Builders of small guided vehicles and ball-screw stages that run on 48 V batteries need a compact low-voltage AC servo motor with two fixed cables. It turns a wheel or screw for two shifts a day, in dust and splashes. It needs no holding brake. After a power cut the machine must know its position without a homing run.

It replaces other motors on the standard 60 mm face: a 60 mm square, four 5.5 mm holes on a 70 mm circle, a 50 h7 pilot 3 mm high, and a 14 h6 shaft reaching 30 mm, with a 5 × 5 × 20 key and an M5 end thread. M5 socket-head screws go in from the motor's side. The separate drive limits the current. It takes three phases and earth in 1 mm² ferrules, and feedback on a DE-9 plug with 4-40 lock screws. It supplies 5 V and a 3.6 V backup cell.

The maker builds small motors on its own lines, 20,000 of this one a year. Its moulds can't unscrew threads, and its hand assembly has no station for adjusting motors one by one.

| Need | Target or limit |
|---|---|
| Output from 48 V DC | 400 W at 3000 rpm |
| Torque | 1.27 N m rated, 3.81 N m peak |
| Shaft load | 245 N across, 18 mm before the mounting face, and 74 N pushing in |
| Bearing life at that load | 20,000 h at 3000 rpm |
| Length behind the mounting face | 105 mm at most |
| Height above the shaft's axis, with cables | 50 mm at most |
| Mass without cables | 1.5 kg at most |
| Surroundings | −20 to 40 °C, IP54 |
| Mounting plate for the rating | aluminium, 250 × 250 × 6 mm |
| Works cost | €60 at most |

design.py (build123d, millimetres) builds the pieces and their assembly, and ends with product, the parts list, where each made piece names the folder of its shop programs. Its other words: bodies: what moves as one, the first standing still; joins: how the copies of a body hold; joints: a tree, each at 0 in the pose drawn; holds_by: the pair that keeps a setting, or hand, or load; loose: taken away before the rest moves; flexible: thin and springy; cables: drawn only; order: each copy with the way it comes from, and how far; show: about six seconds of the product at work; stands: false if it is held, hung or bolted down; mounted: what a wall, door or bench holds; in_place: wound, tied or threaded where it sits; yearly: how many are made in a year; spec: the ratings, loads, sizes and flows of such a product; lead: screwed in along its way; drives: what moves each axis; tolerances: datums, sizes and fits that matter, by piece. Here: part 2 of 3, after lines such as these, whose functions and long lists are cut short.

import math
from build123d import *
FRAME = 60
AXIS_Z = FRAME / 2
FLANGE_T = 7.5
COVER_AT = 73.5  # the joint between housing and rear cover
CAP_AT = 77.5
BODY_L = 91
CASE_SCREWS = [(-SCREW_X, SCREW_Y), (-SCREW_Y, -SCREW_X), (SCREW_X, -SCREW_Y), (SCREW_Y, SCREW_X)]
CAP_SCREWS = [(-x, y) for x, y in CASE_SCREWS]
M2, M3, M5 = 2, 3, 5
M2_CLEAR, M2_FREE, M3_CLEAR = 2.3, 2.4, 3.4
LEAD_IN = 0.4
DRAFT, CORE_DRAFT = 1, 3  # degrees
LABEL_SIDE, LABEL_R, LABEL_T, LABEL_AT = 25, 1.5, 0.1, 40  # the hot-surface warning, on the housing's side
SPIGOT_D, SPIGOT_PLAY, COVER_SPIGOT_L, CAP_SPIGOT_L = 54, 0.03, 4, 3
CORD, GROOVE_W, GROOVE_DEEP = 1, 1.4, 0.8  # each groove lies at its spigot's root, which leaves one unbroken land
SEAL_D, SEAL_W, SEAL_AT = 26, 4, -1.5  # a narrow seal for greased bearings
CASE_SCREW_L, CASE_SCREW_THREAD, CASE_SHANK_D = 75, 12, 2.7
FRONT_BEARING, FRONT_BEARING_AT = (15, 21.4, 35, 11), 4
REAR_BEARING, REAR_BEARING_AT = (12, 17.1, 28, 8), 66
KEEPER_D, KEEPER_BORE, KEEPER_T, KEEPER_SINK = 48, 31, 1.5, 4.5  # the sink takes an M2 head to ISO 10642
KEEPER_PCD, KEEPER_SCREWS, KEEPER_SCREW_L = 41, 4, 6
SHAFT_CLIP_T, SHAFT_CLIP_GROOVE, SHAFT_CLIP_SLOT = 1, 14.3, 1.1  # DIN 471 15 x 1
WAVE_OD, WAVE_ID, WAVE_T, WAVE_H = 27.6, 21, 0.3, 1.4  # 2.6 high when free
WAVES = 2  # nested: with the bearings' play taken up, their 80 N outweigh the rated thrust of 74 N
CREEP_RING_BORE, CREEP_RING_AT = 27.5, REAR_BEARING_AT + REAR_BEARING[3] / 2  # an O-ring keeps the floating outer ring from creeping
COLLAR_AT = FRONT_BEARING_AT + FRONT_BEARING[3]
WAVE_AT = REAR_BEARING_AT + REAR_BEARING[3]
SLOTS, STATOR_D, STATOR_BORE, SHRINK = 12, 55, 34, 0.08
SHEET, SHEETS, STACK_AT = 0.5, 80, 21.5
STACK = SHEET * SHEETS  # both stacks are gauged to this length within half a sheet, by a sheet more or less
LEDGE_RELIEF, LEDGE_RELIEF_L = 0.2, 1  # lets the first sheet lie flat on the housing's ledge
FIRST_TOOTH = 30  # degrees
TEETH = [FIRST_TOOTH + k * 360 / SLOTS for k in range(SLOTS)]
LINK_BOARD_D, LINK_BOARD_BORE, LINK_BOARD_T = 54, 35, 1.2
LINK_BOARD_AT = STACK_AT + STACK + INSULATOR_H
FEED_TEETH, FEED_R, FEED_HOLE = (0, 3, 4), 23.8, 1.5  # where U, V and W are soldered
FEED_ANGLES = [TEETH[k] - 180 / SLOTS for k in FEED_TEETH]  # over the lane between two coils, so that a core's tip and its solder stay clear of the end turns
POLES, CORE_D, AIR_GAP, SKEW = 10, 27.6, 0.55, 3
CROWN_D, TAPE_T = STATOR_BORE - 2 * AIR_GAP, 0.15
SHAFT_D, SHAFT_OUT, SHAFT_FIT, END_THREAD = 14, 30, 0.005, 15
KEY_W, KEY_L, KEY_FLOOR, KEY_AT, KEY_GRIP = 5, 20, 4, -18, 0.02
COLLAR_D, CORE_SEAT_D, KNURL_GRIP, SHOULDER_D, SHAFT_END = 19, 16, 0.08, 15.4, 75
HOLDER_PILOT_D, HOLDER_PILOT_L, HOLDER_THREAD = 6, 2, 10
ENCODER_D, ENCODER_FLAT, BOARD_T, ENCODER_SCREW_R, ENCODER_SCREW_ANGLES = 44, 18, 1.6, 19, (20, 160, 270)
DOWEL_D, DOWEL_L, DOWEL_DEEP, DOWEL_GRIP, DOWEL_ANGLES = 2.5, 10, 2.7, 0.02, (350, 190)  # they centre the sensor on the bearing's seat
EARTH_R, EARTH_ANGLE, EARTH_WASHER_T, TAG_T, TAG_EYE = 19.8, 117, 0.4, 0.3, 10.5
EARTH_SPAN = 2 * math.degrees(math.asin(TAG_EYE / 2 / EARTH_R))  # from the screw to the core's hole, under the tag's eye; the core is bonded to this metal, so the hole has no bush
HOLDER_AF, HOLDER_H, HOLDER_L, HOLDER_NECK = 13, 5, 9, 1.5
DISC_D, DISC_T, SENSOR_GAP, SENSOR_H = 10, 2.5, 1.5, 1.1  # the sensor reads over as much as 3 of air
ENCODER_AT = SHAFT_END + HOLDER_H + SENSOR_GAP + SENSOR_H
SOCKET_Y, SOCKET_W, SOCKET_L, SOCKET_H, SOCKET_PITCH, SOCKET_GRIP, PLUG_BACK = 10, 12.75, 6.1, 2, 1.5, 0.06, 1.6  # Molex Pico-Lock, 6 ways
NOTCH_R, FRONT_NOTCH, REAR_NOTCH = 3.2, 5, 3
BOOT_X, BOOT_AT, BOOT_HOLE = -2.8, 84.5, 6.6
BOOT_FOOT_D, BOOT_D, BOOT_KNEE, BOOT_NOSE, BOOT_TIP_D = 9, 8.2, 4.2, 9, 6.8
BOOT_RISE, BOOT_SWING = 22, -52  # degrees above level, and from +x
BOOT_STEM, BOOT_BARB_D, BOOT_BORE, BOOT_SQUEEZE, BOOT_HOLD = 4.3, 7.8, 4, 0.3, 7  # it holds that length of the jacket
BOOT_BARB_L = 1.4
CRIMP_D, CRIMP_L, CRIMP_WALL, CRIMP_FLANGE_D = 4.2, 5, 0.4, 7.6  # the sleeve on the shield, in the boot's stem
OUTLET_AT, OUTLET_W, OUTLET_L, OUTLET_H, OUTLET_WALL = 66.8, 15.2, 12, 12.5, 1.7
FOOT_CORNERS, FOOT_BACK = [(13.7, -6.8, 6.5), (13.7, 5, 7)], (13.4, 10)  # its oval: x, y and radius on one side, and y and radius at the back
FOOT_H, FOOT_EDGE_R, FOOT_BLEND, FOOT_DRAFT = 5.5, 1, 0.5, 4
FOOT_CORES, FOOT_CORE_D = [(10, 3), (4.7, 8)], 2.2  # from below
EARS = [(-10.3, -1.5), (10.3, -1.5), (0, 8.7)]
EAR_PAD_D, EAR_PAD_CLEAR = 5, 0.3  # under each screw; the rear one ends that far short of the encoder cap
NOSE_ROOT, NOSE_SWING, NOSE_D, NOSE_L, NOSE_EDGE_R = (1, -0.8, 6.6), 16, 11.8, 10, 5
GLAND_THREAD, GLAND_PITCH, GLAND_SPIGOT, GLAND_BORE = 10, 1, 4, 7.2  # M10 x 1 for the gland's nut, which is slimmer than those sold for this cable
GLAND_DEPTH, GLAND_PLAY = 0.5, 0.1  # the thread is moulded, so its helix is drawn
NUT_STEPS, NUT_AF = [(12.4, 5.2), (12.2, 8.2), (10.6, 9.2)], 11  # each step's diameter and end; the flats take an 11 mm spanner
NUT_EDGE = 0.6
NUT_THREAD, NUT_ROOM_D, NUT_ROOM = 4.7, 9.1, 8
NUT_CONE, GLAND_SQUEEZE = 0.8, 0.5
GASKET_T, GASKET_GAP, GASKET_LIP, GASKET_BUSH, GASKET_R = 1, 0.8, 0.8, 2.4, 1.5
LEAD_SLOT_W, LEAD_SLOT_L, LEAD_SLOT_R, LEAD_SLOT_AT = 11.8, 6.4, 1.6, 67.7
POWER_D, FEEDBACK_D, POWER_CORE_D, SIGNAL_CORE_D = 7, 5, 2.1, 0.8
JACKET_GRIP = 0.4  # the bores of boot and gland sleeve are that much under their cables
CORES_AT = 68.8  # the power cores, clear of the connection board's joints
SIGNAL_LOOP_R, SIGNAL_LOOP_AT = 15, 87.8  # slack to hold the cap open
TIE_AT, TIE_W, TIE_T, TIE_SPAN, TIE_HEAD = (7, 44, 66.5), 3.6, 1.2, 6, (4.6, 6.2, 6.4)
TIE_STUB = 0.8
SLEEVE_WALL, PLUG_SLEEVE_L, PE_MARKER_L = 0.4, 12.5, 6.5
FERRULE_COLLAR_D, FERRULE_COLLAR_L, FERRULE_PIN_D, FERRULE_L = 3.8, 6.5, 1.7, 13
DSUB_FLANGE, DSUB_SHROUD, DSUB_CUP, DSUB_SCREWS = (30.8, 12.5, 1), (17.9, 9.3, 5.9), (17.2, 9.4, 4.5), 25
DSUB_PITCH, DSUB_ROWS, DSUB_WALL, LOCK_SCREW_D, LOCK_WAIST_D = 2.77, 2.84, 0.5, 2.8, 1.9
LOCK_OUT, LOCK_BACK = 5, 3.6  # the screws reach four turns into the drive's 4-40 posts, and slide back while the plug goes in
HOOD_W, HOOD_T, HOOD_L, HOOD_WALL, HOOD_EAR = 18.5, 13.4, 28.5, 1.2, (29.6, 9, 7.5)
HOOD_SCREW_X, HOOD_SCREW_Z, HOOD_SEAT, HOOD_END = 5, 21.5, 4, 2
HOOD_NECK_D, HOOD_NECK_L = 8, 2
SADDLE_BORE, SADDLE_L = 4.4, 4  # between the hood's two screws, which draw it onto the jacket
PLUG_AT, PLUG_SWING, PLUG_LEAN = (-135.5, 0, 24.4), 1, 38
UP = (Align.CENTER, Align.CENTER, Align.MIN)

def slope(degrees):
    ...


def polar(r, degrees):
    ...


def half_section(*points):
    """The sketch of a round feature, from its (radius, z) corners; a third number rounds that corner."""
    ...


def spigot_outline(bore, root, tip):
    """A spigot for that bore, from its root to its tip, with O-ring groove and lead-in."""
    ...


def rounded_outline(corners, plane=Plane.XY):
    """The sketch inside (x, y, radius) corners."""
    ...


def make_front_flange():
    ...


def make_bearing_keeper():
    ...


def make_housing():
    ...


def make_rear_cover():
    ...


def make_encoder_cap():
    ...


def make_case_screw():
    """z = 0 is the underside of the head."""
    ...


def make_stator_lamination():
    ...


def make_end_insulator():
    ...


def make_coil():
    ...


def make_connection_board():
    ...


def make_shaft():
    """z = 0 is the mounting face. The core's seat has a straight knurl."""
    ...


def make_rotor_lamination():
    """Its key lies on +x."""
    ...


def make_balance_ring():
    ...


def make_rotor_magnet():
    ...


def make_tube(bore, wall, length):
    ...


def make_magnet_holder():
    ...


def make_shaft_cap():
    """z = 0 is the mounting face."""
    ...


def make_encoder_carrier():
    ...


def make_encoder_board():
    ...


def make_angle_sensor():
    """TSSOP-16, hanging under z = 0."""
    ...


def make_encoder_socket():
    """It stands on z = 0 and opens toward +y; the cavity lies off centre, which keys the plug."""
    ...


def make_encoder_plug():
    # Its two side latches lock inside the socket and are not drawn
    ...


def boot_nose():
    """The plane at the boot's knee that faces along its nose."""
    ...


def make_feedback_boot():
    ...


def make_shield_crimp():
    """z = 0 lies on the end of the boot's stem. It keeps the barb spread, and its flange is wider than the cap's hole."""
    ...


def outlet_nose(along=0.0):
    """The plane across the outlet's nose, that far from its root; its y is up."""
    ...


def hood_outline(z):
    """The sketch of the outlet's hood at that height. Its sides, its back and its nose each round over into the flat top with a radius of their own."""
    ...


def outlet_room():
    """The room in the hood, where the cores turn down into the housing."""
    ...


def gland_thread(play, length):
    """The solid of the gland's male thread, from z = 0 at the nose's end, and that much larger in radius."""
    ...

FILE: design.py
def make_outlet_cover():
    high, rows, crest, lead = OUTLET_H - GASKET_GAP, 14, GLAND_THREAD / 2 + 0.1, GLAND_DEPTH + 0.2
    with BuildPart() as spigot:
        add(gland_thread(0, GLAND_SPIGOT))
        revolve(half_section((crest, GLAND_SPIGOT - lead), (crest, GLAND_SPIGOT), (crest - lead, GLAND_SPIGOT)), Axis.Z, mode=Mode.SUBTRACT)  # leads the nut on
    with BuildPart() as hood:
        # one skin from its back to the end of the nose; the rows close up toward the top, where it turns most
        loft([hood_outline(OUTLET_H - high * (k / rows) ** 2) for k in range(rows + 1)])
        split(bisect_by=outlet_nose(NOSE_L), keep=Keep.BOTTOM)
    with BuildPart() as foot:
        corners = [*FOOT_CORNERS, (0, *FOOT_BACK), *[(-x, y, r) for x, y, r in reversed(FOOT_CORNERS)]]
        extrude(rounded_outline(corners, Plane.XY.offset(GASKET_GAP)), FOOT_H - GASKET_GAP, taper=FOOT_DRAFT)
        fillet(foot.faces().sort_by(Axis.Z)[-1].edges(), FOOT_EDGE_R)
    with BuildPart() as pads:
        with Locations(*EARS):
            Cylinder(EAR_PAD_D / 2, GASKET_GAP, align=UP)
        split(bisect_by=Plane.ZX.offset(CAP_AT - OUTLET_AT - EAR_PAD_CLEAR), keep=Keep.BOTTOM)
    with BuildPart() as cover:
        add([hood.part, foot.part])
        fillet([e for e in new_edges(hood.part, foot.part, combined=cover.part) if e.center().Z > GASKET_GAP + FOOT_BLEND], FOOT_BLEND)
        deep = FOOT_H - GASKET_GAP - OUTLET_WALL
        with Locations(*[(side * x, y, GASKET_GAP) for x, y in FOOT_CORES for side in (-1, 1)]):
            Cone(FOOT_CORE_D / 2, FOOT_CORE_D / 2 - deep * slope(DRAFT), deep, align=UP, mode=Mode.SUBTRACT)
        add(pads.part)  # they set the gasket's squeeze
        with Locations(*EARS):
            Cone(M2_CLEAR / 2, M2_CLEAR / 2 + FOOT_H * slope(DRAFT / 2), FOOT_H, align=UP, mode=Mode.SUBTRACT)
        with Locations(outlet_nose(NOSE_L)):
            add(spigot.part)
        add(outlet_room(), mode=Mode.SUBTRACT)
        with Locations(outlet_nose(1)):
            Cone(GLAND_BORE / 2 - 0.1, GLAND_BORE / 2 + 0.05, NOSE_L + GLAND_SPIGOT - 1, align=UP, mode=Mode.SUBTRACT)
    return cover.part


def make_outlet_gasket():
    w, l = OUTLET_W - 2 * OUTLET_WALL - 0.1, OUTLET_L - 2 * OUTLET_WALL - 0.1
    slot, bush_w, bush_l = Plane((0, LEAD_SLOT_AT - OUTLET_AT, 0)), LEAD_SLOT_W - 0.2, LEAD_SLOT_L - 0.2
    with BuildPart() as gasket:
        with BuildSketch():
            RectangleRounded(OUTLET_W, OUTLET_L, GASKET_R)
        extrude(amount=GASKET_T)
        with BuildSketch():
            RectangleRounded(w, l, 0.8)
        extrude(amount=2 * GASKET_T)  # a lip that holds it in the cover
        with BuildSketch(slot):
            RectangleRounded(bush_w, bush_l, LEAD_SLOT_R)
        extrude(amount=-GASKET_BUSH)  # lines the housing's slot, where the cores pass
        with BuildSketch(Plane.XY.offset(GASKET_T)):
            RectangleRounded(w - 2 * GASKET_LIP, l - 2 * GASKET_LIP, 0.5)
        extrude(amount=GASKET_T, mode=Mode.SUBTRACT)
        with BuildSketch(slot):
            RectangleRounded(bush_w - 2 * GASKET_LIP, bush_l - 2 * GASKET_LIP, LEAD_SLOT_R - GASKET_LIP)
        extrude(amount=GASKET_BUSH, both=True, mode=Mode.SUBTRACT)
    return gasket.part


def make_gland_sleeve():
    """As moulded: it is tight on the cable, and the nut's cone presses it onto the spigot's end and into the jacket."""
    bore, r, length = (POWER_D - JACKET_GRIP) / 2, NUT_ROOM_D / 2 - 0.1, NUT_ROOM - GLAND_SPIGOT + GLAND_SQUEEZE
    with BuildPart() as sleeve:
        revolve(half_section((bore, 0), (r, 0), (r, length - NUT_CONE), (GLAND_BORE / 2, length), (bore, length)), Axis.Z)
    return sleeve.part


# ---------------------------------------------------------------- standard parts


def make_bearing_ring(bearing, outer):
    # The outer ring comes with its shields, and with the balls as one track in the inner ring's raceway
    bore, ring, outside, width = bearing
    a, b, edge = (ring / 2 + 0.3, outside / 2, 0.4) if outer else (ring / 2, bore / 2, -0.4)
    race, pitch, ball = outside / 2 - (outside - bore) / 7.5, (outside + bore) / 4, 0.13 * (outside - bore)
    shields = [(race, width), (race, width - 0.3), (a, width - 0.3), (a, 0.3), (race, 0.3), (race, 0)] if outer else [(a, width), (a, 0)]
    with BuildPart() as part:
        revolve(half_section((b - edge, 0), (b, 0.4), (b, width - 0.4), (b - edge, width), *shields), Axis.Z)
        with Locations((0, 0, width / 2)):
            Torus(pitch, ball if outer else ball + 0.03, mode=Mode.ADD if outer else Mode.SUBTRACT)
    return part.part


def make_shaft_circlip():
    inner, lug, width, hole, gap, wide = SHAFT_CLIP_GROOVE / 2, 3.6, 2.2, 1.7, 3.3, 3.4
    across = (gap + wide) / 2
    with BuildPart() as ring:
        with BuildSketch():
            with Locations((0, 0.2 * width)):
                Circle(inner + 0.8 * width)
            with Locations((-across, -0.6 * inner), (across, -0.6 * inner)):
                Rectangle(wide, inner + lug, align=(Align.CENTER, Align.MAX))
            Circle(inner + lug, mode=Mode.INTERSECT)
            Circle(inner, mode=Mode.SUBTRACT)
            Rectangle(gap, inner + 2 * lug, align=(Align.CENTER, Align.MAX), mode=Mode.SUBTRACT)
            with Locations(*[(side * across, -math.sqrt((inner + lug - hole) ** 2 - across**2)) for side in (-1, 1)]):
                Circle(hole / 2, mode=Mode.SUBTRACT)
        extrude(amount=SHAFT_CLIP_T)
    return ring.part


def make_wave_washer():
    wave = (WAVE_H - WAVE_T) / 2
    rims = [Edge.make_spline([(*polar(d / 2, a), wave + wave * math.cos(math.radians(3 * a))) for a in range(0, 360, 10)], periodic=True) for d in (WAVE_ID, WAVE_OD)]
    with BuildPart() as washer:
        extrude(Face.make_surface_from_curves(*rims), amount=WAVE_T, dir=(0, 0, 1))
    return washer.part


def make_shaft_seal():
    """The air side lies on z = 0."""
    r, outer, w = FRONT_BEARING[0] / 2, SEAL_D / 2 + 0.1, SEAL_W
    with BuildPart() as seal:
        revolve(half_section((outer - 0.4, 0), (outer, 0.4), (outer, w - 0.4), (outer - 0.4, w), (outer - 1.4, w), (outer - 1.4, 1.2), (r + 1.7, 1.2), (r + 1.5, 2), (r + 1.7, w - 0.3), (r + 0.8, w - 0.3), (r - 0.15, 2.8), (r + 0.7, 1.2), (r + 0.8, 0)), Axis.Z)
    return seal.part


def make_o_ring(bore):
    with BuildPart() as ring:
        Torus((bore + CORD) / 2, CORD / 2)
    return ring.part


def make_key():
    with BuildPart() as key:
        with BuildSketch():
            SlotOverall(KEY_L, KEY_W)
        extrude(amount=KEY_W)
        chamfer(key.edges().filter_by(Plane.XY), 0.3)
    return key.part


def make_disc_magnet():
    with BuildPart() as magnet:
        Cylinder(DISC_D / 2, DISC_T, align=UP)
        chamfer(magnet.edges().filter_by(GeomType.CIRCLE), 0.2)
    return magnet.part


def make_pan_screw(d, length):
    head, high = {2: (4, 1.6), 2.5: (5, 2.1), 3: (5.6, 2.4)}[d]
    with BuildPart() as screw:
        with BuildSketch(Plane.XZ):
            with BuildLine():
                Polyline((0.29 * head, high), (0, high), (0, -length), (0.38 * d, -length), (d / 2, 0.12 * d - length), (d / 2, 0), (head / 2, 0), (head / 2, 0.42 * high))
                TangentArc((head / 2, 0.42 * high), (0.29 * head, high), tangent=(0, 1))
            make_face()
        revolve(axis=Axis.Z)
        with BuildSketch(Plane.XY.offset(high)):
            Rectangle(0.52 * head, 0.2 * d)
            Rectangle(0.2 * d, 0.52 * head)
        extrude(amount=-0.6 * high, mode=Mode.SUBTRACT)
    return screw.part


def make_keeper_screw():
    """z = 0 is the top of the head."""
    head, high, r = 2.24, 1.24, M2 / 2
    with BuildPart() as screw:
        revolve(half_section((0, 0), (head, 0), (r, -high), (r, 0.2 - KEEPER_SCREW_L), (r - 0.2, -KEEPER_SCREW_L), (0, -KEEPER_SCREW_L)), Axis.Z)
        with BuildSketch():
            RegularPolygon(0.65, 6, major_radius=False)
        extrude(amount=-0.8, mode=Mode.SUBTRACT)
    return screw.part


def make_dowel():
    with BuildPart() as dowel:
        Cylinder(DOWEL_D / 2, DOWEL_L, align=UP)
        chamfer(dowel.edges().filter_by(GeomType.CIRCLE), DOWEL_D / 10)
    return dowel.part


def make_hood_nut():
    with BuildPart() as nut:
        with BuildSketch():
            RegularPolygon(2.5, 6, major_radius=False)
            Circle(1.25, mode=Mode.SUBTRACT)
        extrude(amount=2)
    return nut.part


def make_earth_washer():
    """Pressed flat; its teeth bite into tag and cover."""
    with BuildPart() as washer:
        with BuildSketch():
            Circle(3)
            Circle(1.6, mode=Mode.SUBTRACT)
            with PolarLocations(3, 9):
                Rectangle(1.4, 0.4, mode=Mode.SUBTRACT)
        extrude(amount=EARTH_WASHER_T)
    return washer.part


def make_warning_label():
    """A triangle; the hot-surface sign is printed on it and not drawn."""
    half, low = LABEL_SIDE / 2, LABEL_SIDE / 2 * slope(30)
    with BuildPart() as label:
        extrude(rounded_outline([(-half, -low, LABEL_R), (half, -low, LABEL_R), (0, 2 * low, LABEL_R)]), LABEL_T, dir=(0, 0, 1))
    return label.part


def make_earth_tag():
    with BuildPart() as tag:
        with BuildSketch():
            Circle(2.75)
            with Locations((TAG_EYE / 2, 0)):
                SlotCenterToCenter(TAG_EYE, 3)
            Circle(1.6, mode=Mode.SUBTRACT)
            with Locations((TAG_EYE, 0)):
                Circle(0.7, mode=Mode.SUBTRACT)
        extrude(amount=TAG_T)
    return tag.part


def nut_moulding():
    """The gland nut as it leaves the mould."""
    (collar_d, collar), (grip_d, grip), (tip_d, tip) = NUT_STEPS
    with BuildPart() as nut:
        revolve(half_section((0, 0), (collar_d / 2 - NUT_EDGE, 0), (collar_d / 2, NUT_EDGE), (collar_d / 2 - collar * slope(DRAFT), collar), (0, collar)), Axis.Z)
        with BuildSketch(Plane.XY.offset(collar)):
            Circle(grip_d / 2)
            RegularPolygon(NUT_AF / 2, 6, major_radius=False, mode=Mode.INTERSECT)
        extrude(amount=grip - collar)
        with Locations((0, 0, grip)):
            Cone(tip_d / 2, tip_d / 2 - 0.2, tip - grip, align=UP)
        revolve(half_section((0, 0), (NUT_ROOM_D / 2 + GLAND_DEPTH, 0), (NUT_ROOM_D / 2, GLAND_DEPTH), (NUT_ROOM_D / 2 - 0.1, NUT_ROOM - NUT_CONE, 0.5), (GLAND_BORE / 2, NUT_ROOM), (GLAND_BORE / 2 - 0.02, tip), (0, tip)), Axis.Z, mode=Mode.SUBTRACT)
    return nut.part


def make_gland_nut():
    with BuildPart() as nut:
        add(nut_moulding())
        add(gland_thread(GLAND_PLAY, NUT_THREAD), mode=Mode.SUBTRACT)
    return nut.part


def make_cable_tie():
    """Drawn tight round both cables; z runs along them."""
    big, small = POWER_D / 2, FEEDBACK_D / 2
    lean = math.degrees(math.acos((big - small) / TIE_SPAN))
    with BuildPart() as tie:
        with BuildSketch():
            for more, mode in ((TIE_T, Mode.ADD), (0, Mode.SUBTRACT)):
                Circle(big + more, mode=mode)
                with Locations((TIE_SPAN, 0)):
                    Circle(small + more, mode=mode)
                (x0, y0), (x1, y1) = polar(big + more, lean), polar(small + more, lean)
                Polygon((x0, -y0), (x1 + TIE_SPAN, -y1), (x1 + TIE_SPAN, y1), (x0, y0), align=None, mode=mode)
        extrude(amount=TIE_W / 2, both=True)
        with BuildSketch():
            with Locations((TIE_SPAN + small + TIE_HEAD[0] / 2, 0.6)):
                RectangleRounded(TIE_HEAD[0], TIE_HEAD[2], 0.8)
        extrude(amount=TIE_HEAD[1] / 2, both=True)
        with Locations((TIE_SPAN + small + TIE_HEAD[0], 0.6)):
            Box(2, TIE_HEAD[2] - 2.4, TIE_W + 0.6, mode=Mode.SUBTRACT)  # the pawl's window
            with Locations((0, 1)):
                Box(2 + TIE_STUB, TIE_T, TIE_W)  # the cut end of the strap
    return tie.part


def make_ferrule_collar():
    with BuildPart() as collar:
        r, core, pin = FERRULE_COLLAR_D / 2, POWER_CORE_D / 2, FERRULE_PIN_D / 2
        revolve(half_section((core, 0), (r, 0), (r, FERRULE_COLLAR_L - 1.2), (pin + 0.4, FERRULE_COLLAR_L), (pin, FERRULE_COLLAR_L), (pin, FERRULE_COLLAR_L - 2), (core, FERRULE_COLLAR_L - 2)), Axis.Z)
    return collar.part


def d_outline(w, h):
    """The sketch of a D-sub's D."""
    inset = h * slope(10) / 2
    return rounded_outline([(w / 2 + inset, h / 2, 2), (-w / 2 - inset, h / 2, 2), (inset - w / 2, -h / 2, 2), (w / 2 - inset, -h / 2, 2)])


# Pins 1 to 9 of a male DE-9 to IEC 60807-3: on the mating face, with the wide side up, pin 1 is at the top left
DSUB_PINS = [(((n - 1) / 2 - k) * DSUB_PITCH, side * DSUB_ROWS / 2) for n, side in ((5, 1), (4, -1)) for k in range(n)]


def make_dsub_shell():
    """z = 0 is the flange's front, and the cable leaves toward +z."""
    (w, h, t), (shroud_w, shroud_h, shroud), (cup_w, cup_h, cup) = DSUB_FLANGE, DSUB_SHROUD, DSUB_CUP
    with BuildPart() as shell:
        with BuildSketch():
            RectangleRounded(w, h, 1.5)
            with GridLocations(DSUB_SCREWS, 0, 2, 1):
                Circle(1.55, mode=Mode.SUBTRACT)
        extrude(amount=t)
        extrude(d_outline(shroud_w - 1, shroud_h), -shroud)
        with BuildSketch():
            RectangleRounded(cup_w, cup_h, 2)
        extrude(amount=cup)
        with BuildSketch(Plane.XY.offset(cup - 1)):
            Rectangle(cup_w - 6, cup_h + 1.4)  # lugs that the hood catches
        extrude(amount=1)
        extrude(d_outline(shroud_w - 1 - 2 * DSUB_WALL, shroud_h - 2 * DSUB_WALL), shroud, both=True, mode=Mode.SUBTRACT)
    return shell.part


def make_dsub_insert():
    with BuildPart() as insert:
        extrude(d_outline(DSUB_SHROUD[0] - 1 - 2 * DSUB_WALL, DSUB_SHROUD[1] - 2 * DSUB_WALL), DSUB_CUP[2] + 1)
        with Locations(*DSUB_PINS):
            Hole(0.5)
    return insert.part


def make_dsub_pin():
    back = DSUB_CUP[2] + 1
    with BuildPart() as pin:
        revolve(half_section((0, -5.2), (0.25, -5.2), (0.5, -4.8), (0.5, back), (0.8, back), (0.8, back + 3), (0.5, back + 3), (0.5, back + 1), (0, back + 1)), Axis.Z)
    return pin.part


def make_hood_half():
    """Both halves are alike: each takes one screw's head and the other's nut."""
    front, (ear_w, ear_t, ear), (cup_w, cup_h, cup) = DSUB_FLANGE[2], HOOD_EAR, DSUB_CUP
    half = (Align.CENTER, Align.MIN, Align.MIN)
    with BuildPart() as hood:
        with Locations((0, 0, front)):
            Box(HOOD_W, HOOD_T / 2, HOOD_L - front, align=half)
            fillet([e for e in hood.edges() if e.center().Z > front and e.center().Y > 0], 1.8)
            Box(ear_w, ear_t / 2, ear - front, align=half)
            with Locations((0, 0, HOOD_L - front)):
                Cylinder(HOOD_NECK_D / 2, HOOD_NECK_L, 180, align=half)
            Box(cup_w + 0.2, cup_h / 2 + 0.1, cup, align=half, mode=Mode.SUBTRACT)
        with Locations((0, 0, cup - 1)):
            Box(HOOD_W - 2 * HOOD_WALL, HOOD_T / 2 - HOOD_WALL, HOOD_L - HOOD_END - cup + 1, align=half, mode=Mode.SUBTRACT)
        with Locations(*[(side * HOOD_W / 2, 0, HOOD_SCREW_Z) for side in (-1, 1)]):
            Box(1, HOOD_T, 5.5, mode=Mode.SUBTRACT)  # finger grips
        with GridLocations(DSUB_SCREWS, 0, 2, 1):
            Hole(LOCK_WAIST_D / 2 + 0.1, ear)
            Hole(LOCK_SCREW_D / 2 + 0.15, front + LOCK_BACK)
        screws = Plane((0, 0, HOOD_SCREW_Z), x_dir=(1, 0, 0), z_dir=(0, 1, 0))
        with BuildSketch(screws):
            with GridLocations(2 * HOOD_SCREW_X, 0, 2, 1):
                Circle(3.3)
            Rectangle(2 * HOOD_SCREW_X, SADDLE_L)
        extrude(amount=HOOD_T / 2 - 1)
        Hole(SADDLE_BORE / 2, HOOD_L)
        with Locations((0, 0, HOOD_L)):
            Hole(FEEDBACK_D / 2 + SLEEVE_WALL, HOOD_END + 1)
        with Locations(screws), GridLocations(2 * HOOD_SCREW_X, 0, 2, 1):
            Hole(1.35)
        with BuildSketch(screws.offset(HOOD_SEAT)):
            with Locations((HOOD_SCREW_X, 0)):
                RegularPolygon(2.55, 6, major_radius=False, rotation=90)
            with Locations((-HOOD_SCREW_X, 0)):
                Circle(2.7)
        extrude(amount=HOOD_T, mode=Mode.SUBTRACT)
    return hood.part


def make_plug_sleeve():
    """z = 0 is the hood's end. It guards the cable against kinks; the hood's saddle takes the pull."""
    core, r = FEEDBACK_D / 2 - SLEEVE_WALL / 4, FEEDBACK_D / 2 + SLEEVE_WALL
    with BuildPart() as sleeve:
        revolve(half_section((core, -HOOD_END - 1.5), (r + 1.2, -HOOD_END - 1.5), (r + 1.2, -HOOD_END), (r, -HOOD_END), (r, PLUG_SLEEVE_L), (core, PLUG_SLEEVE_L)), Axis.Z)
    return sleeve.part


def make_lock_screw():
    """4-40 UNC; z = 0 is the underside of the head. Its waist keeps it in the hood."""
    r, waist, neck, length = LOCK_SCREW_D / 2, LOCK_WAIST_D / 2, HOOD_EAR[2] - DSUB_FLANGE[2] + 0.1, HOOD_EAR[2] + LOCK_OUT
    with BuildPart() as screw:
        revolve(half_section((0, -length), (r - 0.3, -length), (r, 0.3 - length), (r, -neck), (waist, -neck), (waist, 0), (2.2, 0), (2.2, 1.4), (1.6, 2), (0, 2)), Axis.Z)
        with Locations((0, 0, 2)):
            Box(5, 0.7, 1.8, mode=Mode.SUBTRACT)
    return screw.part


# ---------------------------------------------------------------- places

REAR, FRONT, ABOVE = [0, 1, 0], [0, -1, 0], [0, 0, 1]


def station(at, turn=0.0, x=0.0, y=0.0):
    """The place of a piece on the motor's axis, that far behind the mounting face."""
    return Plane((0, at, AXIS_Z), x_dir=(-1, 0, 0), z_dir=REAR).location * Pos(x, y) * Rot(0, 0, turn)


def spot(place, *point):
    return (place * Pos(*point)).position


def heading(place, *way):
    return (spot(place, *way) - place.position).normalized()


def along(start, end):
    """The place at start whose z points to end."""
    return Plane(start, z_dir=Vector(end) - Vector(start)).location


def ahead(start, end, distance):
    return Vector(start) + (Vector(end) - Vector(start)).normalized() * distance


def cable(d, finish, *points):
    """A cable through points; one that comes as (point, direction) is passed in that direction, the others smoothly."""
    spots = [Vector(p[0] if len(p) == 2 else p) if isinstance(p, tuple) else p for p in points]
    through = []
    for k, (given, p) in enumerate(zip(points, spots)):
        back, on = p - spots[max(k - 1, 0)], spots[min(k + 1, len(spots) - 1)] - p
        way = Vector(given[1]) if isinstance(given, tuple) and len(given) == 2 else back * on.length**2 + on * back.length**2 if back.length and on.length else back + on
        through.append(["stator", [round(v, 2) for v in p], [round(v, 3) for v in way.normalized()]])
    return {"d": d, "finish": finish, "through": through}


def straight(start, end):
    way = Vector(end) - Vector(start)
    return (start, way), (end, way)


KEY_TURN = 180
FLIP = Rot(180, 0, 0)
LABEL = Plane((FRAME / 2, LABEL_AT, AXIS_Z), x_dir=REAR, z_dir=(1, 0, 0)).location
OUTLET = Pos(0, OUTLET_AT, FRAME)
GLAND = OUTLET * outlet_nose(NOSE_L).location
BOOT = Pos(-BOOT_X, BOOT_AT, FRAME - BOOT_SQUEEZE) * Rot(0, 0, BOOT_SWING)
BOOT_MOUTH = BOOT * boot_nose().offset(BOOT_NOSE).location
TIE = Plane(TIE_AT, x_dir=(1, 0, 0), z_dir=FRONT).location * Rot(0, 0, 14)
EARTH = station(CAP_AT + EARTH_WASHER_T, EARTH_ANGLE - 90 - EARTH_SPAN / 2, *polar(EARTH_R, EARTH_ANGLE))
SOCKET = station(ENCODER_AT + BOARD_T, 0, 0, SOCKET_Y)
PLUG = Pos(PLUG_AT) * Rot(0, 0, PLUG_SWING) * Rot(-PLUG_LEAN, 0, 0) * Plane((0, 0, 0), x_dir=ABOVE, z_dir=(1, 0, 0)).location
HOOD_SCREWS = [PLUG * Rot(0, 0, turn) * Plane((HOOD_SCREW_X, 0, HOOD_SCREW_Z), x_dir=(0, 0, 1), z_dir=(0, 1, 0)).location for turn in (0, 180)]
PACKS = [station(STACK_AT + STACK / 2, KEY_TURN) * turn for turn in (FLIP, Rot())]  # back to back
MAGNETS = [pack * Pos(0, 0, STACK / 4) * Rot(0, 0, SKEW / 2 + k * 360 / POLES) for pack in PACKS for k in range(POLES)]

# The way of the two cables through their coil, beside the motor
POWER_WAY = [(7, 26, 66), (1, 11, 67), (-13, -6, 67), (-33, -21, 64), (-62, -29, 55), (-96, -27, 46), (-134, -16, 35), (-169, 11, 23), (-185, 43, 11), (-177, 70, 5), (-153, 88, 4),
             (-121, 93, 4), (-93, 84, 4), (-74, 62, 4), (-69, 37, 4), (-79, 13, 4), (-102, -2, 4), (-128, -2, 4), (-149, 11, 4), (-156, 37, 4), (-146, 61, 7), (-120, 75, 12),
             (-90, 71, 17), (-68, 53, 19), (-62, 30, 18), (-70, 8, 15), (-90, -7, 10), (-116, -11, 5), (-146, -3, 4), (-167, 15, 7), (-177, 40, 11), (-173, 68, 12),
             (-155, 93, 10), (-127, 105, 7), (-97, 98, 4)]
JACKET_END = [(-67, 68, 4), (-60.5, 45, 4)]  # under the shrink sleeve
FEEDBACK_WAY = [(14, 28, 66), (9, 12, 64), (-7, -5, 62), (-31, -17, 57), (-63, -25, 47), (-98, -25, 37), (-134, -18, 25), (-168, 5, 7), (-181, 30, 4), (-179, 54, 3), (-162, 74, 3),
                (-133, 84, 3), (-102, 79, 3), (-78, 59, 8), (-70, 35, 11), (-78, 12, 13), (-97, -4, 16), (-117, -15, 16), (-145, -9, 11), (-159, 18, 11), (-162, 42, 8),
                (-150, 65, 4), (-124, 79, 5), (-93, 75, 10), (-69, 53, 13), (-65, 26, 11), (-73, 5, 8), (-86, -9, 5), (-104, -17, 6), (-125, -16, 8), (-146, 0, 11),
                (-154, 27, 14), (-154, 53, 15), (-141, 78, 14), (-114, 94, 14), (-84, 92, 17), (-64, 77, 22)]
MARKER = [(-57, 63, 24), (-56, 44, 24)]
FEEDBACK_TAIL = [(-62, 24, 25), (-76, 9, 26)]
# The four free cores: their way, the ferrule's mouth, and where it points. Those of U, V and W lie under the coil
FREE_CORES = [([(-63, 35, 1.2), (-67, 25, 1.2), (-73.5, 12.5, 1.2)], (-81.5, 2.5, 1.9), (-91, -5, 1.9)),
              ([(-60.5, 35, 3.6), (-64.5, 24.5, 1.4), (-69.5, 10, 1.4)], (-75.6, -3.5, 1.9), (-85, -11, 1.9)),
              ([(-62.5, 35, 3.4), (-66, 25, 3.2), (-71.5, 11, 1.4)], (-78.5, -0.5, 1.9), (-88, -8, 1.9)),
              ([(-60, 35, 1.3), (-62, 25, 1.2), (-66, 12, 1.2), (-72, -5, 1.3)], (-75.8, -21.5, 1.9), (-77, -34, 1.9))]
CORE_COLOURS = ["black plastic"] * 3 + ["#a8b020 plastic"]  # U, V and W are numbered; the earth is green and yellow
CORE_LAY, CORE_TWIST, CORE_CIRCLE = (45, 225, 315, 135), 90, 3.1  # round the jacket's middle
JACKET = "#2a2a2c rubber"
SIGNAL_COLOURS = ["red plastic", "black plastic", "blue plastic", "white plastic", "brown plastic", "orange plastic"]


POWER_JACKET = cable(POWER_D, JACKET, *straight(spot(GLAND, 0, 0, -5), spot(GLAND, 0, 0, NUT_STEPS[-1][1])), (TIE_AT, FRONT), *POWER_WAY, *straight(*JACKET_END))


def power_cores():
    """U, V, W and earth: from their pads and the tag, through the housing's slot and along the jacket, into their ferrules."""
    board, earth = LINK_BOARD_AT + LINK_BOARD_T, polar(EARTH_R, EARTH_ANGLE - EARTH_SPAN)
    inside = lambda x, y, at=CORES_AT: spot(station(at), x, y)
    pad = lambda k, way: (inside(*polar(FEED_R, FEED_ANGLES[k]), board + 0.6), way)
    slot = lambda x: (inside(x, FRAME / 2 - 1), ABOVE)
    starts = [[pad(0, (0.6, 0.6, 1)), inside(13, 17.5, CORES_AT + 0.5), inside(6, 21.5), slot(3.4)],
              [pad(1, (-1, 1, 1)), slot(-3.4)],
              [pad(2, (-1, 0.6, 0)), inside(-10, 17.5, CORES_AT + 0.5), inside(-3.5, 20.5), slot(-1.15)],
              [(inside(*earth, CAP_AT + EARTH_WASHER_T), FRONT), (inside(*earth, COVER_AT), FRONT), (inside(1.15, earth[1] + COVER_AT - CORES_AT), ABOVE), slot(1.15)]]
    cores, jacket = [], POWER_JACKET["through"]
    for start, lay, colour, (free, mouth, tip) in zip(starts, CORE_LAY, CORE_COLOURS, FREE_CORES):
        in_jacket = [(Vector(p) + Vector(ABOVE).rotate(Axis((0, 0, 0), way), lay + CORE_TWIST * k / (len(jacket) - 1)) * CORE_CIRCLE / 2, way) for k, (_, p, way) in enumerate(jacket)]
        marked = PE_MARKER_L if colour == CORE_COLOURS[-1] else 1
        cores.append(cable(POWER_CORE_D, colour, *start, *in_jacket, *free, *straight(ahead(mouth, tip, -marked), ahead(mouth, tip, FERRULE_COLLAR_L - 2))))
    return cores


def signal_cores():
    """5 V, 0 V, data +, data -, cell + and cell -: from the boot once round the cap to the board's plug, and in the hood to pins 1 to 6; and the shield's drain wire."""
    inward, cores = heading(PLUG, 0, 0, -1), []
    for k, colour in enumerate(SIGNAL_COLOURS):
        x, y = polar(SIGNAL_CORE_D + 0.1, 60 * k)
        out, at = 1.5 * x, SIGNAL_LOOP_AT + 0.55 * y  # the bundle lies flat, clear of the board's parts
        loop = [spot(station(at), *polar(SIGNAL_LOOP_R + out, a)) for a in range(150, 400, 40)]
        cores.append(cable(SIGNAL_CORE_D, colour, (spot(BOOT_MOUTH, y, x, -BOOT_HOLD), heading(BOOT_MOUTH, 0, 0, -1)), (spot(BOOT, -x, y, 0), (0, 0, -1)), (spot(BOOT, -x, y, -BOOT_STEM - BOOT_BARB_L - CRIMP_WALL), (0, 0, -1)),
                           spot(station(at - 1), -7 - out, 18), *loop, (spot(station(at), 6, 19.5 + out), (1, 0, 0)),
                           (spot(SOCKET, (2.5 - k) * SOCKET_PITCH, SOCKET_L / 2 + PLUG_BACK, SOCKET_H / 2), (0, 0, -1))))
        cores.append(cable(SIGNAL_CORE_D, colour, (spot(PLUG, x, y, HOOD_SCREW_Z - SADDLE_L), inward), (spot(PLUG, *DSUB_PINS[k], DSUB_CUP[2] + 4), inward)))
    return [*cores, cable(SIGNAL_CORE_D, "tinned", (spot(PLUG, 0, 0, HOOD_SCREW_Z - SADDLE_L), inward), (spot(PLUG, 0, -DSUB_CUP[1] / 2, DSUB_CUP[2]), inward))]


if __name__ == "__main__":
    stator_lamination, rotor_lamination, insulator, coil = make_stator_lamination(), make_rotor_lamination(), make_end_insulator(), make_coil()
    ring, magnet, o_ring, pin, hood = make_balance_ring(), make_rotor_magnet(), make_o_ring(SPIGOT_D - 2 * CORD), make_dsub_pin(), make_hood_half()
    case_screw, cap_screw, encoder_screw, outlet_screw, hood_screw = make_case_screw(), make_pan_screw(M3, 14), make_pan_screw(M2, 10), make_pan_screw(M2, 8), make_pan_screw(2.5, 10)
    nut, lock_screw, collar, keeper_screw, dowel, wave_washer = make_hood_nut(), make_lock_screw(), make_ferrule_collar(), make_keeper_screw(), make_dowel(), make_wave_washer()
    ferrule = make_tube(FERRULE_PIN_D - 0.3, 0.15, FERRULE_L - FERRULE_COLLAR_L + 2)
    groove = GROOVE_W / 2
    assembly = Compound(children=[
        station(0) * make_front_flange(),  # Front flange-1
        station(FLANGE_T) * make_housing(),  # Housing-1
        station(COVER_AT) * make_rear_cover(),  # Rear cover-1
        station(CAP_AT) * make_encoder_cap(),  # Encoder cap-1
        *[station(at + groove) * o_ring for at in (FLANGE_T, CAP_AT)],  # Spigot O-ring
        station(COVER_AT - groove) * make_o_ring(STATOR_D - 2 * CORD),  # Housing O-ring-1
        *[station(CAP_AT, 0, x, y) * case_screw for x, y in CASE_SCREWS],  # Case screw, thread lock
        *[station(BODY_L - REAR_NOTCH, 0, x, y) * cap_screw for x, y in CAP_SCREWS],  # Cap screw, thread lock
        *[station(STACK_AT + k * SHEET, FIRST_TOOTH) * stator_lamination for k in range(SHEETS)],  # Stator lamination
        station(STACK_AT, FIRST_TOOTH) * FLIP * insulator,  # End insulator-1
        station(STACK_AT + STACK, FIRST_TOOTH) * insulator,  # End insulator-2
        *[station(STACK_AT + STACK / 2, angle) * coil for angle in TEETH],  # Stator coil
        station(LINK_BOARD_AT) * make_connection_board(),  # Connection board-1
        station(0, KEY_TURN) * make_shaft(),  # Shaft-1
        *[pack * Pos(0, 0, STACK / 2) * Rot(0, 0, SKEW / 2) * ring for pack in PACKS],  # Balance ring
        *[pack * Pos(0, 0, k * SHEET) * rotor_lamination for pack in PACKS for k in range(SHEETS // 2)],  # Rotor lamination
        *[place * magnet for place in MAGNETS],  # Rotor magnet
        station(STACK_AT) * make_tube(CROWN_D, TAPE_T, STACK),  # Magnet wrap-1
        station(KEY_AT, KEY_TURN) * Pos(KEY_FLOOR, 0, 0) * Rot(0, 90, 0) * make_key(),  # Key-1
        station(0, KEY_TURN) * make_shaft_cap(),  # Shaft cap-1
        LABEL * make_warning_label(),  # Warning label-1
        station(SEAL_AT) * make_shaft_seal(),  # Shaft seal-1
        station(FRONT_BEARING_AT) * make_bearing_ring(FRONT_BEARING, True),  # Front bearing outer ring-1
        station(FRONT_BEARING_AT) * make_bearing_ring(FRONT_BEARING, False),  # Front bearing inner ring-1

        station(REAR_BEARING_AT) * make_bearing_ring(REAR_BEARING, True),  # Rear bearing outer ring-1
        station(REAR_BEARING_AT) * make_bearing_ring(REAR_BEARING, False),  # Rear bearing inner ring-1
        station(COLLAR_AT) * make_bearing_keeper(),  # Bearing keeper-1
        *[station(COLLAR_AT + KEEPER_T, 0, *polar(KEEPER_PCD / 2, 45 + k * 360 / KEEPER_SCREWS)) * keeper_screw for k in range(KEEPER_SCREWS)],  # Keeper screw, thread lock
        station(FRONT_BEARING_AT - SHAFT_CLIP_T) * make_shaft_circlip(),  # Shaft circlip-1
        *[station(WAVE_AT + k * WAVE_T) * wave_washer for k in range(WAVES)],  # Wave washer
        station(CREEP_RING_AT) * make_o_ring(CREEP_RING_BORE),  # Bearing O-ring-1
        EARTH * Pos(0, 0, -EARTH_WASHER_T) * make_earth_washer(),  # Earth washer-1
        EARTH * make_earth_tag(),  # Earth tag-1
        EARTH * Pos(0, 0, TAG_T) * make_pan_screw(M3, 4),  # Earth screw-1
        station(SHAFT_END) * make_magnet_holder(),  # Magnet holder-1
        station(SHAFT_END + HOLDER_H - DISC_T) * make_disc_magnet(),  # Encoder magnet-1
        *[station(CAP_AT - DOWEL_DEEP, 0, *polar(ENCODER_SCREW_R, a)) * dowel for a in DOWEL_ANGLES],  # Encoder dowel
        station(CAP_AT) * make_encoder_carrier(),  # Encoder carrier-1
        station(ENCODER_AT) * make_encoder_board(),  # Encoder board-1
        station(ENCODER_AT) * make_angle_sensor(),  # Angle sensor-1
        SOCKET * make_encoder_socket(),  # Encoder socket-1
        SOCKET * make_encoder_plug(),  # Encoder plug-1
        *[station(ENCODER_AT + BOARD_T, 0, *polar(ENCODER_SCREW_R, a)) * encoder_screw for a in ENCODER_SCREW_ANGLES],  # Encoder screw, thread lock
        BOOT * make_feedback_boot(),  # Feedback boot-1
        BOOT * Pos(0, 0, -BOOT_STEM - BOOT_BARB_L) * make_shield_crimp(),  # Shield crimp-1
        OUTLET * make_outlet_gasket(),  # Outlet gasket-1
        OUTLET * make_outlet_cover(),  # Outlet cover-1
        *[OUTLET * Pos(x, y, FOOT_H) * outlet_screw for x, y in EARS],  # Outlet screw, thread lock
        GLAND * Pos(0, 0, GLAND_SPIGOT) * make_gland_sleeve(),  # Gland sleeve-1
        GLAND * make_gland_nut(),  # Gland nut-1
        TIE * make_cable_tie(),  # Cable tie-1
        along(*JACKET_END) * make_tube(POWER_D, SLEEVE_WALL, math.dist(*JACKET_END)),  # Jacket sleeve-1
        along(*MARKER) * make_tube(FEEDBACK_D, SLEEVE_WALL, math.dist(*MARKER)),  # Marker sleeve-1
        along(*FREE_CORES[3][1:]) * Pos(0, 0, -PE_MARKER_L) * make_tube(POWER_CORE_D, SLEEVE_WALL, PE_MARKER_L),  # Earth marker-1
        *[along(mouth, tip) * collar for _, mouth, tip in FREE_CORES],  # Ferrule collar
        *[along(mouth, tip) * Pos(0, 0, FERRULE_COLLAR_L - 2) * ferrule for _, mouth, tip in FREE_CORES],  # Ferrule
        PLUG * make_dsub_shell(),  # Plug shell-1
        PLUG * make_dsub_insert(),  # Plug insert-1
        *[PLUG * Pos(x, y) * pin for x, y in DSUB_PINS],  # Plug pin
        *[PLUG * Rot(0, 0, turn) * hood for turn in (0, 180)],  # Plug hood half
        *[PLUG * Pos(side * DSUB_SCREWS / 2, 0, HOOD_EAR[2]) * lock_screw for side in (-1, 1)],  # Plug lock screw
        *[place * FLIP * Pos(0, 0, HOOD_SEAT) * hood_screw for place in HOOD_SCREWS],  # Hood screw
        *[place * Pos(0, 0, HOOD_SEAT) * nut for place in HOOD_SCREWS],  # Hood nut
        PLUG * Pos(0, 0, HOOD_L) * make_plug_sleeve(),  # Plug sleeve-1
    ])


def copies(name, count):
    return [f"{name}-{k + 1}" for k in range(count)]


def put(names, way, travel):
    return {"put": [names] if isinstance(names, str) else names, "from": [round(v, 4) for v in way], "travel": travel}


def spigot_limits(bore, root, tip, size="js6", **more):
    """The tolerances of a spigot's land and of its groove's floor."""
    (floor, _), (_, groove_end), (r, _), *_ = spigot_outline(bore, root, tip)
    return [{"at": [r, 0, (groove_end + tip) / 2], "size": size, **more}, {"at": [floor, 0, (root + groove_end) / 2], "size": "js9"}]


def lengths(place, *faces):
    """The tolerance along the axis of faces, each given by a radius and its z."""
    return [{"at": [r, 0, z], "place": place} for r, z in faces]


STATOR_SHEETS, ROTOR_SHEETS = copies("Stator lamination", SHEETS), copies("Rotor lamination", SHEETS)
PACK_SHEETS = ROTOR_SHEETS[:SHEETS // 2], ROTOR_SHEETS[SHEETS // 2:]
COILS, ROTOR_MAGNETS = copies("Stator coil", SLOTS), copies("Rotor magnet", 2 * POLES)
FRONT_RINGS, REAR_RINGS = ([f"{end} bearing {ring} ring-1" for ring in ("outer", "inner")] for end in ("Front", "Rear"))
OUTLET_SCREWS = copies("Outlet screw, thread lock", 3)
BLACK, STEEL = "#2a2a2c paint", "bright steel"
DSUB, HOOD, END_SLEEVE = "D-sub plug DE-9 male, solder cups", "D-sub hood DE-9 with lock screws 4-40 UNC", "insulated wire end ferrule DIN 46228-4, 1 mm2"
GLAND_WAY, HOOD_WAY = heading(GLAND, 0, 0, 1), heading(PLUG, 0, 1, 0)

product = {
    "name": "Low-voltage AC servo motor, 60 mm flange, 400 W, 48 V",
    "yearly": 20000,
    "pieces": {
        "Front flange": {"folder": "front_flange", "material": "aluminium A380", "finish": "aluminium", "inside": BLACK},
        "Housing": {"folder": "housing", "material": "aluminium 6063-T6", "finish": BLACK},
        "Rear cover": {"folder": "rear_cover", "material": "aluminium A380", "finish": BLACK},
        "Encoder cap": {"folder": "encoder_cap", "material": "aluminium A380", "finish": BLACK},
        "Case screw, thread lock": {"folder": "case_screw", "material": "bolt steel 23MnB4", "finish": "zinc steel",
                                    "threads": [{"male": True, "d": M3, "pitch": 0.5, "from": [0, 0, CASE_SCREW_THREAD - CASE_SCREW_L], "to": [0, 0, -CASE_SCREW_L]}]},
        "Bearing keeper": {"folder": "bearing_keeper", "material": "galvanised steel DX51D", "finish": "zinc steel"},
        "Stator lamination": {"folder": "stator_lamination", "material": "electrical steel M400-50A", "finish": "grey steel"},
        "End insulator": {"folder": "end_insulator", "material": "PBT-GF30 V0", "finish": "black plastic"},
        "Stator coil": {"folder": "stator_coil", "material": "copper", "finish": "copper", "flexible": True},  # class H enamelled wire, needle-wound on its tooth
        "Connection board": {"folder": "connection_board", "material": "FR4", "finish": "green plastic"},
        "Shaft": {"folder": "shaft", "material": "steel C45", "finish": STEEL, "threads": [{"male": False, "d": M5, "pitch": 0.8, "from": [0, 0, SHAFT_END - HOLDER_PILOT_L - LEAD_IN], "to": [0, 0, SHAFT_END - HOLDER_THREAD]}]},
        "Balance ring": {"folder": "balance_ring", "material": "sintered stainless steel", "finish": "stainless steel"},
        "Rotor lamination": {"folder": "rotor_lamination", "material": "electrical steel M400-50A", "finish": "grey steel"},
        "Shaft cap": {"folder": "shaft_cap", "material": "TPE", "finish": "#0a55a0 plastic"},
        "Magnet holder": {"folder": "magnet_holder", "material": "brass C360", "finish": "brass", "threads": [{"male": True, "d": M5, "pitch": 0.8, "from": [0, 0, -HOLDER_PILOT_L - HOLDER_NECK], "to": [0, 0, -HOLDER_L]}]},
        "Encoder carrier": {"folder": "encoder_carrier", "material": "PBT-GF30", "finish": "black plastic"},
        "Encoder board": {"folder": "encoder_board", "material": "FR4", "finish": "green plastic"},
        "Feedback boot": {"folder": "feedback_boot", "material": "rubber NBR", "finish": "black rubber"},
        "Outlet gasket": {"folder": "outlet_gasket", "material": "rubber NBR", "finish": "black rubber"},
        "Outlet cover": {"folder": "outlet_cover", "material": "PA6-GF30 V0", "finish": "#2a2a2c plastic"},
        "Gland sleeve": {"folder": "gland_sleeve", "material": "rubber NBR", "finish": "black rubber"},
        "Gland nut": {"folder": "gland_nut", "material": "PA6-GF30 V0", "finish": "#2a2a2c plastic"},
        "Rotor magnet": {"bought": "arc magnet NdFeB N48SH, 8.9 x 2.6 x 19.8, nickel plated", "material": "neodymium", "finish": "nickel", "grams": 3.1},
        "Magnet wrap": {"bought": "resin-soaked glass tape, 0.15 thick", "material": "glass fibre tape", "finish": "#c9c08a plastic", "grams": 1.1},
        "Encoder magnet": {"bought": "disc magnet NdFeB N35SH 10 x 2.5, magnetised across its diameter, for 150 C, nickel plated", "material": "neodymium", "finish": "nickel", "grams": 1.5},
        "Key": {"bought": "parallel key DIN6885 A 5 x 5 x 20, steel C45", "material": "steel C45", "finish": STEEL, "grams": 3.7},
        "Front bearing outer ring": {"bought": "BEARING 6202"},
        "Front bearing inner ring": {"bought": "BEARING 6202"},
        "Rear bearing outer ring": {"bought": "BEARING 6001"},
        "Rear bearing inner ring": {"bought": "BEARING 6001"},
        "Shaft circlip": {"bought": "shaft circlip DIN 471 15 x 1, groove 14.3 x 1.1", "material": "spring steel", "finish": "blackened spring steel", "grams": 0.7, "flexible": True},
        "Wave washer": {"bought": "wave spring washer for bearing 6001, 27.6 x 21 x 0.3, 40 N at 1.6 high", "material": "spring steel", "finish": STEEL, "grams": 0.4, "flexible": True},
        "Shaft seal": {"bought": "rotary shaft seal 15 x 26 x 4, fkm", "material": "rubber FKM", "finish": "black rubber", "grams": 3},
        "Spigot O-ring": {"bought": "ORING 52x1"},
        "Housing O-ring": {"bought": "ORING 53x1"},
        "Bearing O-ring": {"bought": "ORING 27.5x1"},
        "Keeper screw, thread lock": {"bought": "ISO10642 M2x6"},
        "Encoder dowel": {"bought": "ISO2338 2.5x10"},
        "Cap screw, thread lock": {"bought": "ISO7045 M3x14"},
        "Earth screw": {"bought": "ISO7045 M3x4"},
        "Encoder screw, thread lock": {"bought": "ISO7045 M2x10"},
        "Outlet screw, thread lock": {"bought": "ISO7045 M2x8"},
        "Earth washer": {"bought": "serrated lock washer DIN 6798 A 3.2, 3.2 x 6 x 0.4", "material": "spring steel", "finish": "zinc steel", "grams": 0.06},
        "Earth tag": {"bought": "solder tag M3, straight", "material": "brass, tinned", "finish": "tinned", "grams": 0.1},
        "Angle sensor": {"bought": "magnetic angle encoder chip MT6835, TSSOP-16, 3.3 V", "material": "epoxy", "finish": "black plastic", "grams": 0.06},
        "Encoder socket": {"bought": "socket Molex Pico-Lock 504050-0691, 6 ways, 3 A, 105 C", "material": "PA9T", "finish": "black plastic", "grams": 0.2},
        "Encoder plug": {"bought": "keyed latching plug Molex Pico-Lock 504051-0601, 6 ways, 3 A, 105 C", "material": "PBT", "finish": "black plastic", "grams": 0.1},
        "Shield crimp": {"bought": "flanged crimp sleeve for cable shields, 4.2 x 5, flange 7.6", "material": "brass, tinned", "finish": "tinned", "grams": 0.3},
        "Cable tie": {"bought": "cable tie 3.6 x 140, nylon, 180 N", "material": "pa66", "finish": "black plastic", "grams": 0.4, "flexible": True},
        "Warning label": {"bought": "warning label ISO 7010-W017, hot surface, polyester, side 25, for 150 C", "material": "polyester", "finish": "yellow plastic", "grams": 0.04},
        "Jacket sleeve": {"bought": "heat-shrink sleeve 9.5 x 26", "material": "polyolefin", "finish": "black rubber", "grams": 0.3},
        "Plug sleeve": {"bought": "flanged cable sleeve for D-sub hoods, cable 5", "material": "PVC", "finish": "#2a2a2c plastic", "grams": 0.2},
        "Marker sleeve": {"bought": "heat-shrink marker tag 6.4 x 19", "material": "polyolefin", "finish": "white plastic", "grams": 0.1},
        "Earth marker": {"bought": "wire marker tag 2.1 x 6.5", "material": "PVC", "finish": "white plastic", "grams": 0.03},
        "Ferrule collar": {"bought": END_SLEEVE, "material": "PP", "finish": "yellow plastic", "grams": 0.05},
        "Ferrule": {"bought": END_SLEEVE, "material": "copper", "finish": "tinned", "grams": 0.06},
        "Plug shell": {"bought": DSUB, "material": "steel", "finish": "nickel", "grams": 4},
        "Plug insert": {"bought": DSUB, "material": "PBT", "finish": "blue plastic", "grams": 1},
        "Plug pin": {"bought": DSUB, "material": "brass", "finish": "gold", "grams": 0.1},
        "Plug hood half": {"bought": HOOD, "material": "ABS", "finish": "#26282c plastic", "grams": 2.2},
        "Plug lock screw": {"bought": "captive lock screw 4-40 UNC x 12.5", "material": "steel", "finish": "nickel", "grams": 0.7},
        "Hood screw": {"bought": "ISO7045 M2.5x10"},
        "Hood nut": {"bought": "ISO4032 M2.5"},
    },
    "bodies": {
        "stator": ["Front flange-1"],
        "rotor": ["Shaft-1", *copies("Balance ring", 2), *ROTOR_SHEETS, *ROTOR_MAGNETS, "Magnet wrap-1", "Key-1", FRONT_RINGS[1], REAR_RINGS[1], "Shaft circlip-1", "Magnet holder-1", "Encoder magnet-1"],
        "shaft cap": ["Shaft cap-1"],
    },
    "joins": [
        *[[a, b, "weld"] for a, b in zip(STATOR_SHEETS, STATOR_SHEETS[1:])],  # three seams, along the grooves in the rim
        # the housing is shrunk on, with retaining compound, since little of the grip is left at 100 C
        *[[sheet, "Housing-1", "press"] for sheet in STATOR_SHEETS[round(LEDGE_RELIEF_L / SHEET):]],
        *[[coil, "Connection board-1", "solder"] for coil in COILS],
        ["Connection board-1", "End insulator-2", "glue"],  # the varnish in which the wound stator is dipped
        *[[a, b, "press"] for pack in PACK_SHEETS for a, b in zip(pack, pack[1:])],  # the pegs, in the die
        *[[piece, "Shaft-1", "press"] for piece in (*ROTOR_SHEETS, *copies("Balance ring", 2), FRONT_RINGS[1], REAR_RINGS[1], "Key-1")],
        # each magnet is glued to the core between two ribs, over forty sheets, and the wrap's resin sets over it
        *[[magnet, ROTOR_SHEETS[SHEETS * (1 + 2 * (k // POLES)) // 4], "magnet"] for k, magnet in enumerate(ROTOR_MAGNETS)],
        *[[magnet, "Magnet wrap-1", "glue"] for magnet in ROTOR_MAGNETS],
        ["Magnet holder-1", "Shaft-1", "glue"],  # thread lock, since the shaft turns both ways
        ["Encoder magnet-1", "Magnet holder-1", "glue"],
        ["Shaft seal-1", "Front flange-1", "press"],
        ["Angle sensor-1", "Encoder board-1", "solder"],
        ["Encoder socket-1", "Encoder board-1", "solder"],
        ["Encoder plug-1", "Encoder socket-1", "press"],
        *[[dowel, "Rear cover-1", "press"] for dowel in copies("Encoder dowel", 2)],
        ["Feedback boot-1", "Encoder cap-1", "snap"],
        ["Shield crimp-1", "Feedback boot-1", "press"],
        ["Warning label-1", "Housing-1", "glue"],
    ],
    "joints": [
        {"name": "shaft", "type": "hinge", "on": "stator", "moves": "rotor", "at": [0, 0, AXIS_Z], "axis": FRONT},
        {"name": "cap", "type": "slide", "on": "rotor", "moves": "shaft cap", "at": [0, -SHAFT_OUT, AXIS_Z], "axis": FRONT, "range": [0, 40], "loose": True, "holds_by": ["Shaft cap-1", "Shaft-1"]},
    ],
    # Each phase is two pairs of coils in parallel: 50 turns and 0.13 ohm, which give 8.7 V at 1000 rpm. With the magnets at 100 C, 10.2 A give the rated torque at the shaft,
    # and 32 A the peak, which lasts to 2000 rpm. The copper then loses 58 W, and iron, seal and bearings 15 W. The rating holds on an aluminium plate of 250 x 250 x 6,
    # where in air of 40 C the case reaches 100 C and the winding 130 C, of the 155 C of its class. The speed is the rated 3000 rpm; unloaded it runs to 3900.
    # The winding has no sensor, so the drive's limit acts over time too: in each phase the current's square less 10.2 squared may add up to 920 A2s, which is 32 A for 1 s
    "drives": [{"joint": "shaft", "by": [COILS[0], ROTOR_MAGNETS[0]], "rated": 1.27, "peak": 3.81, "speed": 18000, "brake": False}],
    # Rails, all from the separate drive, which also holds the fuse, the current limit and the stop circuit:
    #   three phases from 48 V DC, 10 A rated and 32 A peak: power cable 4 x 1 mm2 for 150 C, U, V and W to the connection board, earth to the tag on the rear cover
    #   5 V, 0.1 A at most, for the encoder: feedback cable, plug pins 1 and 2; its RS-485 data on pins 3 and 4
    #   3.6 V backup cell, 5 uA at rest and only while the 5 V is off, for the count of turns: pins 5 and 6; the shield's drain wire ends on the plug's shell
    # The cores are soldered to board, tag and pins, and crimped in ferrules and the encoder's plug. The feedback jacket is bonded in its boot, and its braided shield,
    # which goes on to the crimp in the boot's stem, takes a pull. The three pairs are drawn only where they leave the jacket, and the shield not at all
    "cables": [
        POWER_JACKET,
        cable(FEEDBACK_D, JACKET, *straight(spot(BOOT_MOUTH, 0, 0, -BOOT_HOLD), BOOT_MOUTH.position), (13.6, 65, 71), (13.8, 52, 69.1), (spot(TIE, TIE_SPAN, 0, 0), (0, -1, -0.05)), *FEEDBACK_WAY, *straight(*MARKER), *FEEDBACK_TAIL,
              *straight(spot(PLUG, 0, 0, HOOD_L + PLUG_SLEEVE_L), spot(PLUG, 0, 0, HOOD_SCREW_Z - SADDLE_L))),
        *power_cores(),
        *signal_cores(),
    ],
    "order": [
        {"group": "wound stator", "steps": [
            {"put": STATOR_SHEETS[:1]},
            *[put(sheet, REAR, 5) for sheet in STATOR_SHEETS[1:]],  # the stack is welded, and its slots and ends are coated with epoxy
            put("End insulator-1", FRONT, 10),
            put("End insulator-2", REAR, 10),
            {"put": COILS, "in_place": "wound"},  # the needle lays each lead in its groove, and they are cropped to one height
            put("Connection board-1", REAR, 10)]},
        {"group": "outlet", "steps": [  # on the power cable's end, where a spanner has room all round the nut
            {"put": ["Outlet cover-1"]},
            put("Gland sleeve-1", GLAND_WAY, 10),
            {**put("Gland nut-1", GLAND_WAY, GLAND_SPIGOT + 2), "lead": GLAND_PITCH, "at": list(GLAND.position)},
            put("Outlet gasket-1", [0, 0, -1], 10)]},
        {"group": "frame", "steps": [
            {"put": ["Housing-1"]},
            put("@wound stator", REAR, 60),
            put("@outlet", ABOVE, 10),  # U, V and W are then soldered through the open rear, while no rotor is in the way
            put(OUTLET_SCREWS[:2], ABOVE, 20)]},  # to 0.08 N m, as they clamp plastic; the encoder's too
        *[{"group": name, "steps": [{"put": sheets[:1]}, *[put(sheet, way, 5) for sheet in sheets[1:]]]} for name, sheets, way in zip(("front pack", "rear pack"), PACK_SHEETS, (FRONT, REAR))],
        {"group": "rotor", "steps": [
            {"put": ["Shaft-1"]},
            *[put(piece, REAR, 60) for piece in ("Balance ring-1", "@front pack", "@rear pack", "Balance ring-2")],
            *[put(magnet, heading(place, 1, 0, 0), 10) for magnet, place in zip(ROTOR_MAGNETS, MAGNETS)],
            {"put": ["Magnet wrap-1"], "in_place": "wound"},
            put(REAR_RINGS, REAR, 15)]},
        {"group": "rear end", "steps": [
            {"put": ["Rear cover-1"]},
            put("Housing O-ring-1", FRONT, 12),
            put("Spigot O-ring-2", REAR, 10),
            put(copies("Encoder dowel", 2), REAR, 10),
            *[put(washer, FRONT, 15) for washer in reversed(copies("Wave washer", WAVES))],
            put("Bearing O-ring-1", FRONT, 10)]},
        {"group": "encoder", "steps": [{"put": ["Encoder board-1"]}, put("Angle sensor-1", FRONT, 5), put("Encoder socket-1", REAR, 5)]},
        {"group": "cap", "steps": [{"put": ["Encoder cap-1"]}, put("Feedback boot-1", ABOVE, 12), put("Shield crimp-1", [0, 0, -1], 8)]},
        {"group": "plug", "steps": [
            {"put": ["Plug shell-1", "Plug insert-1", *copies("Plug pin", 9)]},
            put(copies("Plug lock screw", 2), heading(PLUG, 0, 0, 1), 12),
            put("Plug hood half-2", -HOOD_WAY, 15),
            put("Plug sleeve-1", HOOD_WAY, 12),
            put("Plug hood half-1", HOOD_WAY, 15),
            put("Hood nut-1", HOOD_WAY, 8), put("Hood screw-1", -HOOD_WAY, 18),
            put("Hood nut-2", -HOOD_WAY, 8), put("Hood screw-2", HOOD_WAY, 18)]},
        {"put": ["Front flange-1"]},
        put(FRONT_RINGS, REAR, 20),
        put("Bearing keeper-1", REAR, 10),
        put(copies("Keeper screw, thread lock", KEEPER_SCREWS), REAR, 15),  # crosswise, to 0.2 N m
        put("Spigot O-ring-1", REAR, 15),
        put("@rotor", REAR, 55),  # a sleeve through the seal's seat backs the bearing's inner ring
        put("Shaft circlip-1", FRONT, 40),
        put("@frame", REAR, 75),
        put("@rear end", REAR, 15),  # the earth core is drawn through its hole as the cover goes home, so no slack is shut in
        put(copies("Case screw, thread lock", 4), REAR, 85),  # crosswise, to 0.7 N m
        put(OUTLET_SCREWS[2], ABOVE, 20),
        put("Earth washer-1", REAR, 12),
        put("Earth tag-1", REAR, 12),  # the core is cut to length, hooked through its eye and soldered
        put("Earth screw-1", REAR, 15),
        put("Magnet holder-1", REAR, 20),
        put("Encoder magnet-1", REAR, 10),
        put("Encoder carrier-1", REAR, 10),
        put("@encoder", REAR, 10),  # the sensor calibrates itself on a test run, and its angle to the back EMF is stored, so nothing is turned to set it
        put(copies("Encoder screw, thread lock", 3), REAR, 15),
        put("Encoder plug-1", ABOVE, 6),  # on the cores' loop, which lets the cap hang beside the motor
        put("@cap", REAR, 20),
        put(copies("Cap screw, thread lock", 4), REAR, 25),
        put("Shaft seal-1", FRONT, 40),
        put("Key-1", [1, 0, 0], 10),
        put("Shaft cap-1", FRONT, 35),
        put("Warning label-1", [1, 0, 0], 10),
        {"put": ["Cable tie-1"], "in_place": "tied"},
        put("Jacket sleeve-1", heading(along(*JACKET_END), 0, 0, 1), 30),
        put("Marker sleeve-1", heading(along(*MARKER), 0, 0, 1), 25),
        put("Earth marker-1", heading(along(*FREE_CORES[3][1:]), 0, 0, 1), 20),
